**Screw clamp for welding tables**

**Who needs it and why**
- Welders in fabrication shops hold tube, plate and frames down on perforated steel tables.
- Ordinary clamps reach only the table's edge. This one stands in any hole and presses work onto the top.

**The table it fits**
- 25 mm steel plate with 28 mm holes, edges broken by at least 0.5 mm.
- At most 10 mm may project below the plate, where ribs and drawers run.

**Goals and targets**
- Clamping force: at least 4,500 N.
- Work height: from thin sheet up to 300 mm.
- Reach: pressing point at least 120 mm clear of the clamp's upright, also under load.
- Coarse height setting in one quick move by hand, then at least 50 mm of tightening travel.
- Hand force at full clamping force: at most 150 N.
- Holds its position in the hole, its height and its force when let go.
- Settles flat on surfaces up to 10° out of level, also at full load.
- Mean pressure on the work: at most 6 MPa.
- Mass: at most 2 kg.
- Storage: a rack slot 480 × 300 mm and 50 mm wide, with the clamp set to its lowest.

**Use and environment**
- Indoors, dry, with spatter, grinding dust and hot work.
- Tightened and released many times a shift, with gloves and without tools.
- The face that touches the work wears. It must be changeable at the table without tools, yet stay on in normal use.
- Not for lifting or pulling.

**Volume**
- 8,000 a year. Processes and suppliers are open.

The designer's answer:

## What 4,500 N does at this reach

I size the clamp for 5,000 N, because a welder stops by feel. I set the throat at 140 mm, since bending and lean will bring the pressing point closer to the upright. With a 28 mm wide rail, the spindle is 154 mm from the rail's axis. The moment is 5,000 × 0.154 = 770 Nm. It runs through the arm, the rail and a foot that has to fit a 28 mm hole, and that last place is the tightest.

## Choices that set the layout

| Question | Chosen | Alternative and why it loses |
|---|---|---|
| Hold in the table | Plain plug that cocks in the hole | A nut from below needs a hand under the table and more than 10 mm there |
| Coarse height | Arm that slides and locks by cocking | A fixed arm with a long screw takes 60 turns of 5 mm for 300 mm |
| Rail | Tempered alloy steel, 28 × 11 mm | Mild steel (yield 355 MPa) with the same reserve, at only 4,500 N and 120 mm reach, is about 40 × 11 mm; with a wider foot and arm to suit, the clamp then weighs about 2.1 kg |
| Screw | 17 mm trapezoidal, 5 mm pitch | M16 × 2 takes 25 turns for 50 mm instead of 10 |
| Handle | Sliding bar | A star wheel for 9 Nm at 150 N is 120 mm across and misses the 50 mm slot |

## Two locks that rely on friction

The lift cocks the plug against opposite sides of the hole, at most 25 mm apart. It holds if friction exceeds 25 / (2 × 154) = 0.08.

The arm locks the same way. The eye's upper front edge and lower back edge bear on the rail about 22 mm apart, so 22 / (2 × 154) = 0.07 is enough. Each edge presses with 5,000 × 154 / 22 = 35 kN. Dry steel gives about 0.15, so rail and plug stay dry. The eye has 0.3 mm of play and slides freely when lifted near the rail. Let go unclamped, it cocks under its own weight, which sits about 95 mm out with spindle and pad, so 20 / (2 × 95) = 0.11 keeps it up.

## A rail wider than its plug

The rail has a section modulus of about 1,290 mm³. Bending gives 597 MPa and the pull about 19 MPa, together about 620 MPa against a yield of 950. Troughs in both broad faces remove 12 % of the section but only about 4 % of its bending stiffness.

The rail is 28 mm wide and the plug 27.9 mm, so the rail cannot enter the plug at full width. An 18 mm rail throughout would see 4,500 × 129 / 594 = 977 MPa even at the brief's limits, past its yield. Welding would put a heat-affected joint where the full moment passes. A tenon pressed and pinned into a hollow plug leaves 2.6 mm of wall at about 1,040 MPa. A hard pull of 6,000 N makes that 1,250, past a yield near 1,200.

Instead, foot and rail are forged in one piece. The solid plug has a section modulus of π × 27.9³ / 32 = 2,130 mm³, so it sees 770,000 / 2,130 = 361 MPa in bending and about 370 MPa with the pull.

A 5 mm radius leads from the rail into the collar, and the troughs begin 8 mm above it. The plug's root has a 2 mm radius, sunk in a groove in the collar's underside to clear the edge of the hole. I estimate peaks of 900 MPa at the skin of the rail's root and 700 MPa at the plug's.

## An arm that starts out leaning

At its weakest section, 62 mm from the rail's axis, the arm carries 5,000 × 92 = 460 Nm on about 780 mm³, or 590 MPa. That calls for tempered alloy steel, with a yield of at least 750. A hollow underneath saves about 70 g.

At 300 mm opening the rail's bending alone tips the arm by 770,000 × 310 / (206,000 × 18,000) = 0.064 rad, or 3.7°. Arm bending and play add about 2°. I lean the arm 2° toward the table beforehand, which leaves about 4° there and less on low work.

## Screw, ball and pad

The lead angle is about 6°, so the thread holds itself above a friction of 0.10. With 0.12, the tightening torque at 5,000 N is 5,000 × 7.5 mm × tan 13.2° = 8.8 Nm, about 10 Nm with the ball's friction. Fully out and leaning 4°, the spindle's core bears 40 MPa plus 5,000 × sin 4° × 70 / 196 = 125 in bending; tempered C45 yields at about 430. The bar slides until its tip is 81 mm from the axis, so a hand can pull at 70 mm.

The 12 mm ball passes the 13 mm nut bore, so the spindle goes in from above in one piece. The pad has a 36 mm flat: 5,000 / 1,018 = 4.9 MPa. An open wire ring above the ball's equator keeps it on and spreads when it is pulled off.

## Materials and processes at 8,000 a year

| Piece | Material | Process | What it asks of the shape |
|---|---|---|---|
| Rail with foot | 42CrMo4 | Drop forged, tempered, straightened, rail and collar milled, plug turned and ground, plated | One parting plane along the rail; stock on the faces that guide the eye; top left soft enough to punch |
| Arm | 42CrMo4 | Drop forged, broached, drilled, tapped, tempered, plated | One parting plane; 7° draft on the beam, 10° in the hollow |
| Spindle | C45 | Turned, thread cut, drilled, tempered, phosphated | Thread that runs out below the head |
| Tommy bar | C45 | Cold headed, plated, second end upset in place | Short, low knobs |
| Pad | C10C | Cold pressed, groove turned, plated | No undercut from the die |
| Retaining ring | Spring steel | Coiled, cut, phosphated | Open gap |

## Closing the clamp up

1. Screw the oiled spindle through the arm from above.
2. Slide the bar through the head and upset its second end.
3. Snap the ring into the pad and the greased pad onto the ball.
4. Pass the dry rail, top first, up through the eye.
5. Punch a dimple near the rail's top. It swells the back edge by about 1 mm and keeps the arm on.

## Check against the brief

| Target | Verdict |
|---|---|
| 28 mm hole, at most 10 mm below | Met: 27.9 mm plug, 6 mm below the plate |
| 4,500 N | Not shown yet: at 5,000 N rail 620 and plug 370 MPa against a yield of 950, but about 900 at the rail's root; its fatigue life has to be worked out, overload and fatigue still to be tested |
| Thin sheet to 300 mm | Met: the pad reaches the table, and 340 mm at the top |
| Reach 120 mm | Met: 137 mm with the spindle fully out, about 127 mm loaded at full height |
| Quick setting, 50 mm travel | Met: sliding arm, 64 mm |
| Hand force 150 N | About 130 N at 4,500 N by estimate; to be tested |
| Holds when let go | Plug and arm met on dry steel; oiled thread to be tested |
| 10° out of level | Met: 16.5° of tilt, about 12° left at full height and load |
| 6 MPa | Met: 4.9 MPa at 5,000 N |
| 2 kg | Met: 1.78 kg |
| Rack slot | Met: 426 mm long with the spindle wound up, 40 mm wide with the bar in line with the arm, about 262 mm across with the bar slid out |
| Pad change without tools | About 15 N greased, 45 N dry by estimate; to be tested |
| Spatter, dust, hot work, gloves | Open: nothing covers the thread or the ball's grease; wear, heat and grip to be tried in a shop |

**Weak spots**
- The rail's root at the collar has the least reserve: about 900 MPa at its skin against a yield of 950. No pipe may go over the bar. Even without one, 150 N at the bar's tip gives 12 Nm, so about 6,000 N. The rail then bears 620 × 1.2 = 744 MPa, but the root's skin reaches about 1,080 and gives a little. Many such pulls could start a crack; if the rail breaks, the clamp flies up at the welder. Before release, the root needs a larger radius on a wider collar, or the rail more thickness, until that peak stays under the yield; then the forged piece has to pass an overload test and a fatigue test.
- At 300 mm and full force the rail moves back about 10 mm at the arm and can drag the pad. Tall work needs a look before the last pull. How far the pad slips must still be worked out; if it shifts the work, the rail must be stiffer.
- The thread's self-locking margin is thin if it is heavily oiled. If it backs off, the pitch must come down.
- Rail edges worn shiny must be roughened again.

design.py (build123d, millimetres) builds the pieces and their assembly, and ends with product, the parts list, where each made piece names the folder of its shop programs. Its other words: bodies: what moves as one, the first standing still; joins: how the copies of a body hold; joints: a tree, each at 0 in the pose drawn; holds_by: the pair that keeps a setting, or hand, or load; flexible: thin and springy; stops: copies that meet at the end of a range; order: each copy with the way it comes from, and how far; show: about six seconds of the product at work; stands: false if it is held, hung or bolted down; mounted: what a wall, door or bench holds; set: formed after fitting; carries: the load of its use; yearly: how many are made in a year; spec: the ratings, loads, sizes and flows of such a product; turn: leaves its place by turning; lead: screwed in along its way.

FILE: design.py
"""Welding table clamp: 28 mm plug, 300 mm opening, 140 mm throat, 5 kN."""
from itertools import pairwise
from math import cos, radians, sin, sqrt, tan

from build123d import *


# Foot
PLUG_D, PLUG_L = 27.9, 31  # weld bolt 28
PLUG_CHAMFER, PLUG_LEAD, PLUG_ROOT_R = 1.2, 2, 2
RELIEF_W = 2.5  # groove in the collar's underside, where the plug's root radius clears the hole's edge
COLLAR_D, COLLAR_H = 40, 10
FOOT_H = PLUG_L + COLLAR_H
EDGE = 0.5

# Rail, from the plug's underside
# Forged in one piece with the foot and tempered to a yield of 950 N/mm2; it bears 620 at the rated force.
RAIL_W, RAIL_T, RAIL_R, RAIL_L = 28, 11, 3, 426
TROUGH = [(8.8, 0), (8, 0.6), (6.5, 0.6), (5.5, 1.3)]  # half width, depth
RAIL_ROOT_R, TROUGH_FROM = 5, FOOT_H + 8
DIMPLE_D, DIMPLE_DEPTH, DIMPLE_X, DIMPLE_Z = 8, 3, -10.5, RAIL_L - 11
BULGE_R, BULGE_PROUD = 4.6, 0.8

# Arm, from the rail's axis at the eye's underside
THROAT = 140
REACH = THROAT + RAIL_W / 2
ARM_Z = 158.5
TOE = 2  # the arm leans toward the table, against its play and bending under load
PARTING, DRAFT, CORNER_R = 7, 7, 1.5
RIDGE = [(-0.8, 0), (0, 0.4), (1.6, 0.4), (2.4, 0)]  # trimmed flash round beam and boss: height from the parting, how far proud
EYE_W, EYE_H, EYE_R = 27, 20, 4
EYE_FRONT, EYE_BLEND, EYE_NOSE, EYE_NOSE_W = 15, 25, 26, 23.4
EYE_PLAY = 0.3
# height, inset of the cheeks, back face
EYE = [(0, 0.8, -22.7), (PARTING, 0, -23.5), (8.2, 0.15, -23.3), (9.6, 0.9, -21.7), (EYE_H, 3.1, -18.5)]
# x, half width, underside, shoulder, top, half width of the flat on top
BEAM = [(9, 12, 0, 18, 19.5, 8),
        (16, 12, 0, 23, 24.5, 7.5),  # hump
        (26.5, 12, 0, 23, 24.5, 7.5),
        (44, 11.4, 0.1, 17.5, 22.3, 4.5),  # round back
        (62, 10.9, 0.3, 14.5, 21.4, 2.5),
        (100, 10.2, 0.7, 11.5, 20.7, 1),
        (133, 9.8, 1.2, 10.2, 20, 1),  # heel
        (136, 9.8, 0.2, 10.2, 20, 1),
        (140, 10, 0.2, 10.5, 21, 1),  # blend into the boss
        (144, 11, 0.2, 12, 23.5, 1),
        (148, 12.8, 0.2, 15, 24, 4)]
CREASES = [0, 1, 2, 6, 7, 10]  # rows of BEAM
HOLLOW_FROM, HOLLOW_TO, HOLLOW_W = 24, 130, 13
HOLLOW_H, HOLLOW_R, HOLLOW_DRAFT = 9, 4, 10
BOSS_D, BOSS_TOP_D, BOSS_H, BOSS_R = 28.5, 25, 24.5, 2

# Spindle, from the ball's centre
THREAD_D, ROOT_D, PITCH, ROOT_W, FLANK = 17, 12.6, 5, 2.4, 15  # trapezoidal, right hand; cut, not rolled
SPINDLE_GROOVE = [(ROOT_D / 2 + rise, ROOT_W / 2 + rise * tan(radians(FLANK))) for rise in (0, PITCH / 2)]
# The tap has the spindle's flanks, and cuts 0.25 beyond its crests.
NUT_BORE, NUT_D, NUT_MOUTH, BACKLASH = 13, 17.5, 18, 0.3
NUT_GROOVE = [(r, (PITCH + BACKLASH - ROOT_W) / 2 - (r - ROOT_D / 2) * tan(radians(FLANK))) for r in (ROOT_D / 2, NUT_D / 2)]
THREAD_FROM, THREAD_TO = 15, 88  # the crests fade from here into the head
GROOVE_TURNS, RUN_OUT, RUN_OUT_SLOPE = 18, 1.5, 45  # the groove climbs out under the head
GROOVE_Z = 3.5  # height at which the spindle's groove crosses +x
HEAD_D, HEAD_FROM, HEAD_TO, HEAD_R = 14.6, 95, 124, 1.5
BALL_D = 12
NECK_D, NECK_R = 9, 17
NECK_Z = sqrt(BALL_D**2 - NECK_D**2) / 2
BAR_HOLE, BAR_Z = 8.3, 108
BALL_DROP = 30  # below the boss
NUT_Z = (GROOVE_Z + PITCH / 2 - BALL_DROP) % PITCH

# Tommy bar
BAR_D, BAR_L, KNOB_D, KNOB_L = 8, 98, 9.4, 10
BAR_SHIFT = -21

# Pad and ring, from the ball's centre
PAD_D, PAD_T, PAD_R, PAD_FACE = 38, 3, 1, -9
CUP_D, CUP_TOP, CUP_R = 21.5, 6, 3.8
CUP_BORE, CUP_MOUTH, CUP_LEAD, BALL_SEAT_R = 12.6, 13.8, 2.5, 6.1
# The open wire ring spreads into its groove, and lets the greased ball go at a pull of about 15 N.
RING_WIRE, RING_D, RING_ARC, RING_Z = 1, 12.3, 300, 2.2
GROOVE_D, GROOVE_W = 14.3, 1.3


def rail_section():
    with BuildSketch() as section:
        RectangleRounded(RAIL_W, RAIL_T, RAIL_R)
        side = [(x, RAIL_T / 2 - depth) for x, depth in TROUGH]
        trough = [(-x, y) for x, y in side] + side[::-1]
        for turn in (0, 180):
            Polygon(*trough, align=None, rotation=turn, mode=Mode.SUBTRACT)
    return section.sketch


def foot_outline():
    root = (PLUG_D / 2, PLUG_L + PLUG_ROOT_R)
    with BuildSketch() as half:
        Polygon((0, 0), (PLUG_D / 2 - PLUG_CHAMFER, 0), (PLUG_D / 2, PLUG_LEAD), root,
                (PLUG_D / 2 + RELIEF_W, PLUG_L + PLUG_ROOT_R), (PLUG_D / 2 + RELIEF_W, PLUG_L),
                (COLLAR_D / 2, PLUG_L), (COLLAR_D / 2, FOOT_H), (0, FOOT_H), align=None)
        chamfer(half.vertices().group_by(Axis.X)[-1], EDGE)
        fillet(half.vertices().sort_by_distance(root)[0], PLUG_ROOT_R)
    return half.sketch


def make_rail(dimpled=True):
    outline, section = foot_outline(), Pos(Z=TROUGH_FROM) * rail_section()
    with BuildPart() as rail:
        # Foot
        revolve(Plane.XZ * outline)
        # The rail's root, still without troughs
        with BuildSketch(Plane.XY.offset(FOOT_H)):
            RectangleRounded(RAIL_W, RAIL_T, RAIL_R)
        extrude(amount=TROUGH_FROM - FOOT_H)
        level = rail.edges().filter_by_position(Axis.Z, FOOT_H - 0.1, FOOT_H + 0.1)
        fillet(level.sort_by(SortBy.LENGTH)[:8], RAIL_ROOT_R)  # all but the collar's rim
        extrude(section, RAIL_L - TROUGH_FROM)
        if dimpled:
            # The punch swells the back edge, which stops the arm
            with Locations((DIMPLE_X, BULGE_R - RAIL_T / 2 - BULGE_PROUD, DIMPLE_Z)):
                Sphere(BULGE_R)
            with Locations(Plane.XZ.offset(RAIL_T / 2 + BULGE_PROUD) * Pos(DIMPLE_X, DIMPLE_Z)):
                Cone(0, DIMPLE_D / 2, DIMPLE_DEPTH, align=(Align.CENTER, Align.CENTER, Align.MAX), mode=Mode.SUBTRACT)
    return rail.part


def drafted(half_width, z):
    """A point on a forged wall that is half_width out at the parting."""
    return half_width - abs(z - PARTING) * tan(radians(DRAFT)), z


def ridge(half_width):
    return [drafted(half_width + proud, PARTING + rise) for rise, proud in RIDGE]


def beam_section(x, half_width, underside, shoulder, top, flat):
    low, high = drafted(half_width, underside), drafted(half_width, shoulder)
    with BuildSketch(Plane.YZ.offset(x)) as section:
        with BuildLine():
            FilletPolyline((0, underside), low, ridge(half_width)[0], radius=CORNER_R)
            Polyline(*ridge(half_width), high)
            Bezier(high, (0.75 * high[0] + 0.25 * flat, top), (flat, top))
            Polyline((flat, top), (0, top), (0, underside))
        make_face()
        mirror(about=Plane.YZ)
    return section.sketch


def eye_section(z, inset, back):
    side = [(back, EYE_W / 2 - inset), (EYE_FRONT, EYE_W / 2 - inset), (EYE_NOSE, EYE_NOSE_W / 2 - inset)]
    with BuildSketch(Plane.XY.offset(z)) as section:
        Polygon(*[(x, -y) for x, y in side], *side[::-1], align=None)
        fillet(section.vertices().group_by(Axis.X)[1], EYE_BLEND)
        fillet(section.vertices().group_by(Axis.X)[0], EYE_R)
    return section.sketch


def arm_hollow():
    with BuildPart() as hollow:
        with BuildSketch(Plane.XY.offset(-1)):
            with Locations(((HOLLOW_FROM + HOLLOW_TO) / 2, 0)):
                SlotOverall(HOLLOW_TO - HOLLOW_FROM, HOLLOW_W)
        extrude(amount=HOLLOW_H + 1, taper=HOLLOW_DRAFT)
        fillet(hollow.edges().group_by(Axis.Z)[-1], HOLLOW_R)
    return hollow.part


def arm_forging():
    sections, hollow = [beam_section(*row) for row in BEAM], arm_hollow()
    with BuildPart() as arm:
        # Eye
        loft([eye_section(*row) for row in EYE], ruled=True)
        levels = arm.edges().group_by(Axis.Z)
        fillet(levels[0] + levels[-1], CORNER_R)
        # Beam
        for first, last in pairwise(CREASES):
            loft(sections[first:last + 1])
        # Boss
        with BuildSketch(Plane.XZ.shift_origin((REACH, 0, 0))) as half:
            Polygon((0, 0), drafted(BOSS_D / 2, 0), *ridge(BOSS_D / 2), (BOSS_TOP_D / 2, BOSS_H), (0, BOSS_H), align=None)
            fillet(half.vertices().sort_by(Axis.X)[2:4], BOSS_R)
        revolve(axis=Axis((REACH, 0, 0), (0, 0, 1)))
        add(hollow, mode=Mode.SUBTRACT)
    return arm.part


def thread_turn(flank, length=PITCH, slope=0):
    """One right-hand turn of a groove, from its flank as (radius, half width)."""
    with BuildPart() as groove:
        with BuildSketch(Plane.XZ):
            Polygon(*[(r, -w) for r, w in flank], *flank[::-1], align=None)
        sweep(path=Edge.make_helix(PITCH / cos(radians(slope)), length, ROOT_D / 2, angle=slope), is_frenet=True)
    return groove.part


def make_arm():
    forging, groove = arm_forging(), thread_turn(NUT_GROOVE)
    with BuildPart() as arm:
        add(forging)
        with BuildSketch(Plane.XY.rotated((0, -TOE, 0))):
            RectangleRounded(RAIL_W + EYE_PLAY, RAIL_T + EYE_PLAY, RAIL_R)
        extrude(amount=2 * EYE_H, both=True, mode=Mode.SUBTRACT)
        with Locations(Pos(REACH, 0, BOSS_H), Pos(REACH, 0, 0) * Rot(X=180)):
            CounterSinkHole(NUT_BORE / 2, NUT_MOUTH / 2, counter_sink_angle=90)
        for z in range(-PITCH, int(BOSS_H) + PITCH, PITCH):
            add(Pos(REACH, 0, NUT_Z + z) * groove, mode=Mode.SUBTRACT)
    return arm.part


def make_spindle():
    neck = (NECK_D / 2, NECK_Z)
    groove, run_out = thread_turn(SPINDLE_GROOVE), thread_turn(SPINDLE_GROOVE, RUN_OUT, RUN_OUT_SLOPE)
    with BuildPart() as spindle:
        with BuildSketch(Plane.XZ):
            with BuildLine():
                ThreePointArc((0, -BALL_D / 2), (BALL_D / 2, 0), neck)
                RadiusArc(neck, (THREAD_D / 2, THREAD_FROM), NECK_R)
                Polyline((THREAD_D / 2, THREAD_FROM), (THREAD_D / 2, THREAD_TO), (HEAD_D / 2, HEAD_FROM))
                FilletPolyline((HEAD_D / 2, HEAD_FROM), (HEAD_D / 2, HEAD_TO), (0, HEAD_TO), radius=HEAD_R)
                Line((0, HEAD_TO), (0, -BALL_D / 2))
            make_face()
        revolve()
        for turn in range(1, GROOVE_TURNS):
            add(Pos(Z=GROOVE_Z + turn * PITCH) * groove, mode=Mode.SUBTRACT)
        add(Pos(Z=GROOVE_Z + GROOVE_TURNS * PITCH) * run_out, mode=Mode.SUBTRACT)
        with Locations(Location((0, 0, BAR_Z), (0, 90, 0))):
            Hole(BAR_HOLE / 2)
    return spindle.part


def knob_arc():
    end = BAR_L / 2
    return Edge.make_three_point_arc((BAR_D / 2, end - KNOB_L), (KNOB_D / 2, end - KNOB_L / 2), (BAR_D / 2, end))


def make_tommy_bar():
    knob = knob_arc()
    with BuildPart() as bar:
        with BuildSketch(Plane.XZ):
            with BuildLine():
                add(knob)
                Polyline(knob @ 1, (0, BAR_L / 2), (0, 0), (BAR_D / 2, 0), knob @ 0)
            make_face()
            mirror(about=Plane.XZ)
        revolve()
    return bar.part


def pad_outline():
    rim, seat = (CUP_MOUTH / 2, CUP_TOP), (BALL_SEAT_R, BALL_SEAT_R - BALL_D / 2)
    with BuildLine() as outline:
        FilletPolyline((0, PAD_FACE), (PAD_D / 2, PAD_FACE), (PAD_D / 2, PAD_FACE + PAD_T),
                       (CUP_D / 2, PAD_FACE + PAD_T), (CUP_D / 2, 0), radius=PAD_R)
        FilletPolyline((CUP_D / 2, 0), (CUP_D / 2, CUP_TOP), rim, radius=CUP_R)
        Polyline(rim, (CUP_BORE / 2, CUP_TOP - CUP_LEAD), (CUP_BORE / 2, RING_Z - GROOVE_W), seat)
        RadiusArc(seat, (0, -BALL_D / 2), BALL_SEAT_R)
    return outline.wire()


def make_pad(grooved=True):
    outline = pad_outline().close()
    with BuildPart() as pad:
        with BuildSketch(Plane.XZ):
            make_face(outline.edges())
        revolve()
        if grooved:
            with Locations((0, 0, RING_Z)):
                Cylinder(GROOVE_D / 2, GROOVE_W, mode=Mode.SUBTRACT)
    return pad.part


def make_retaining_ring():
    with BuildPart() as ring:
        with BuildSketch(Plane.XZ):
            with Locations((RING_D / 2, 0)):
                Circle(RING_WIRE / 2)
        revolve(revolution_arc=RING_ARC)
    return ring.part


ARM_AT = Location((0, 0, ARM_Z), (0, TOE, 0))
BALL_AT = ARM_AT * Pos(REACH, 0, -BALL_DROP)
BAR_AT = BALL_AT * Location((BAR_SHIFT, 0, BAR_Z), (0, 90, 0))

if __name__ == "__main__":
    assembly = Compound(children=[
        Location((0, 0, 0)) * make_rail(),  # Rail-1
        ARM_AT * make_arm(),  # Arm-1
        BALL_AT * make_spindle(),  # Spindle-1
        BAR_AT * make_tommy_bar(),  # Tommy bar-1
        BALL_AT * make_pad(),  # Pad-1
        BALL_AT * Pos(Z=RING_Z) * make_retaining_ring(),  # Retaining ring-1
    ])

FORCE = 5000  # N
HEIGHT, TURNS, SLIDE = [-113.2, 233.3], [-2890, 1720], [-11.2, 53.2]  # travel of arm, spindle and bar
SWIVEL = [-16.5, 16.5]  # until the cup's rim meets the neck
UP = [sin(radians(TOE)), 0, cos(radians(TOE))]
DOWN = [-v for v in UP]
OUT = [cos(radians(TOE)), 0, -sin(radians(TOE))]
BALL = list(BALL_AT.position)

product = {
    "name": "Welding table clamp",
    "yearly": 8000,
    "pieces": {  # the black of spindle and ring is phosphate
        "Rail": {"folder": "rail", "material": "alloy steel 42CrMo4", "finish": "zinc steel", "set": True},
        "Arm": {"folder": "arm", "material": "alloy steel 42CrMo4", "finish": "zinc steel"},
        "Spindle": {"folder": "spindle", "material": "steel C45", "finish": "blackened steel"},
        "Tommy bar": {"folder": "tommy_bar", "material": "steel C45", "finish": "zinc steel", "set": True},
        "Pad": {"folder": "pad", "material": "cold-heading steel C10C", "finish": "zinc steel"},
        "Retaining ring": {"folder": "retaining_ring", "material": "spring steel", "finish": "blackened steel", "flexible": True},
    },
    "bodies": {"frame": ["Rail-1"], "arm": ["Arm-1"], "spindle": ["Spindle-1"],
               "bar": ["Tommy bar-1"], "pad": ["Pad-1", "Retaining ring-1"]},
    "joins": [["Retaining ring-1", "Pad-1", "snap"]],
    "joints": [
        # On a table the pad lands before the arm reaches the foot; the range is that of the clamp alone
        {"name": "height", "type": "slide", "on": "frame", "moves": "arm", "at": [0, 0, ARM_Z], "axis": [0, 0, 1],
         "range": HEIGHT, "holds_by": ["Arm-1", "Rail-1"]},
        {"name": "screw", "type": "screw", "on": "arm", "moves": "spindle", "at": BALL, "axis": UP, "pitch": PITCH,
         "range": TURNS},
        {"name": "bar", "type": "turn-slide", "on": "spindle", "moves": "bar", "at": list(BAR_AT.position), "axis": OUT,
         "range": SLIDE, "holds_by": "hand"},
        {"name": "swivel", "type": "ball", "on": "spindle", "moves": "pad", "at": BALL, "axis": UP,
         "range": {"tilt": SWIVEL, "lean": SWIVEL, "turn": [-180, 180]}, "holds_by": "load"},
    ],
    "stops": [{"joint": "height", "at": HEIGHT[0], "between": ["Arm-1", "Rail-1"]},
              {"joint": "height", "at": HEIGHT[1], "between": ["Arm-1", "Rail-1"]},
              {"joint": "screw", "at": TURNS[0], "between": ["Spindle-1", "Arm-1"]},
              {"joint": "screw", "at": TURNS[1], "between": ["Pad-1", "Arm-1"]},
              *[{"joint": "bar.slide", "at": end, "between": ["Tommy bar-1", "Spindle-1"]} for end in SLIDE]],
    "order": [
        {"put": ["Arm-1"]},
        {"put": ["Spindle-1"], "from": UP, "travel": 65, "lead": PITCH, "at": BALL},
        {"put": ["Tommy bar-1"], "from": OUT, "travel": 85},
        {"group": "pad", "steps": [{"put": ["Pad-1"]}, {"put": ["Retaining ring-1"], "from": UP, "travel": 10}]},
        {"put": ["@pad"], "from": DOWN, "travel": 15},
        {"put": ["Rail-1"], "from": [0, 0, -1], "travel": 280},
    ],
    "show": [{"move": {"height": 150}, "seconds": 1}, {"move": {"height": -40}, "seconds": 1.3},
             {"move": {"bar.slide": SLIDE[1], "swivel.tilt": 10}, "seconds": 0.7}, {"move": {"screw": -1440, "swivel.tilt": 0}, "seconds": 3}],
    "stands": False,
    "mounted": ["Rail-1"],
    "carries": [{"on": ["Pad-1"], "newtons": FORCE, "way": UP}],
    "spec": {"mates": [["Rail-1", "weld bolt 28"]], "size": [208, 40, 426], "grams": 1780,
             # The screw is both drive and output; its travel is the stroke in mm
             "work": [{"drive": "screw", "by": "hand", "out": "screw", "travel": 64, "newtons": FORCE}],
             "loads": [{"on": "Pad-1", "newtons": FORCE, "way": UP, "at": BALL}, {"joint": "screw", "newton_metres": 10}]},
}
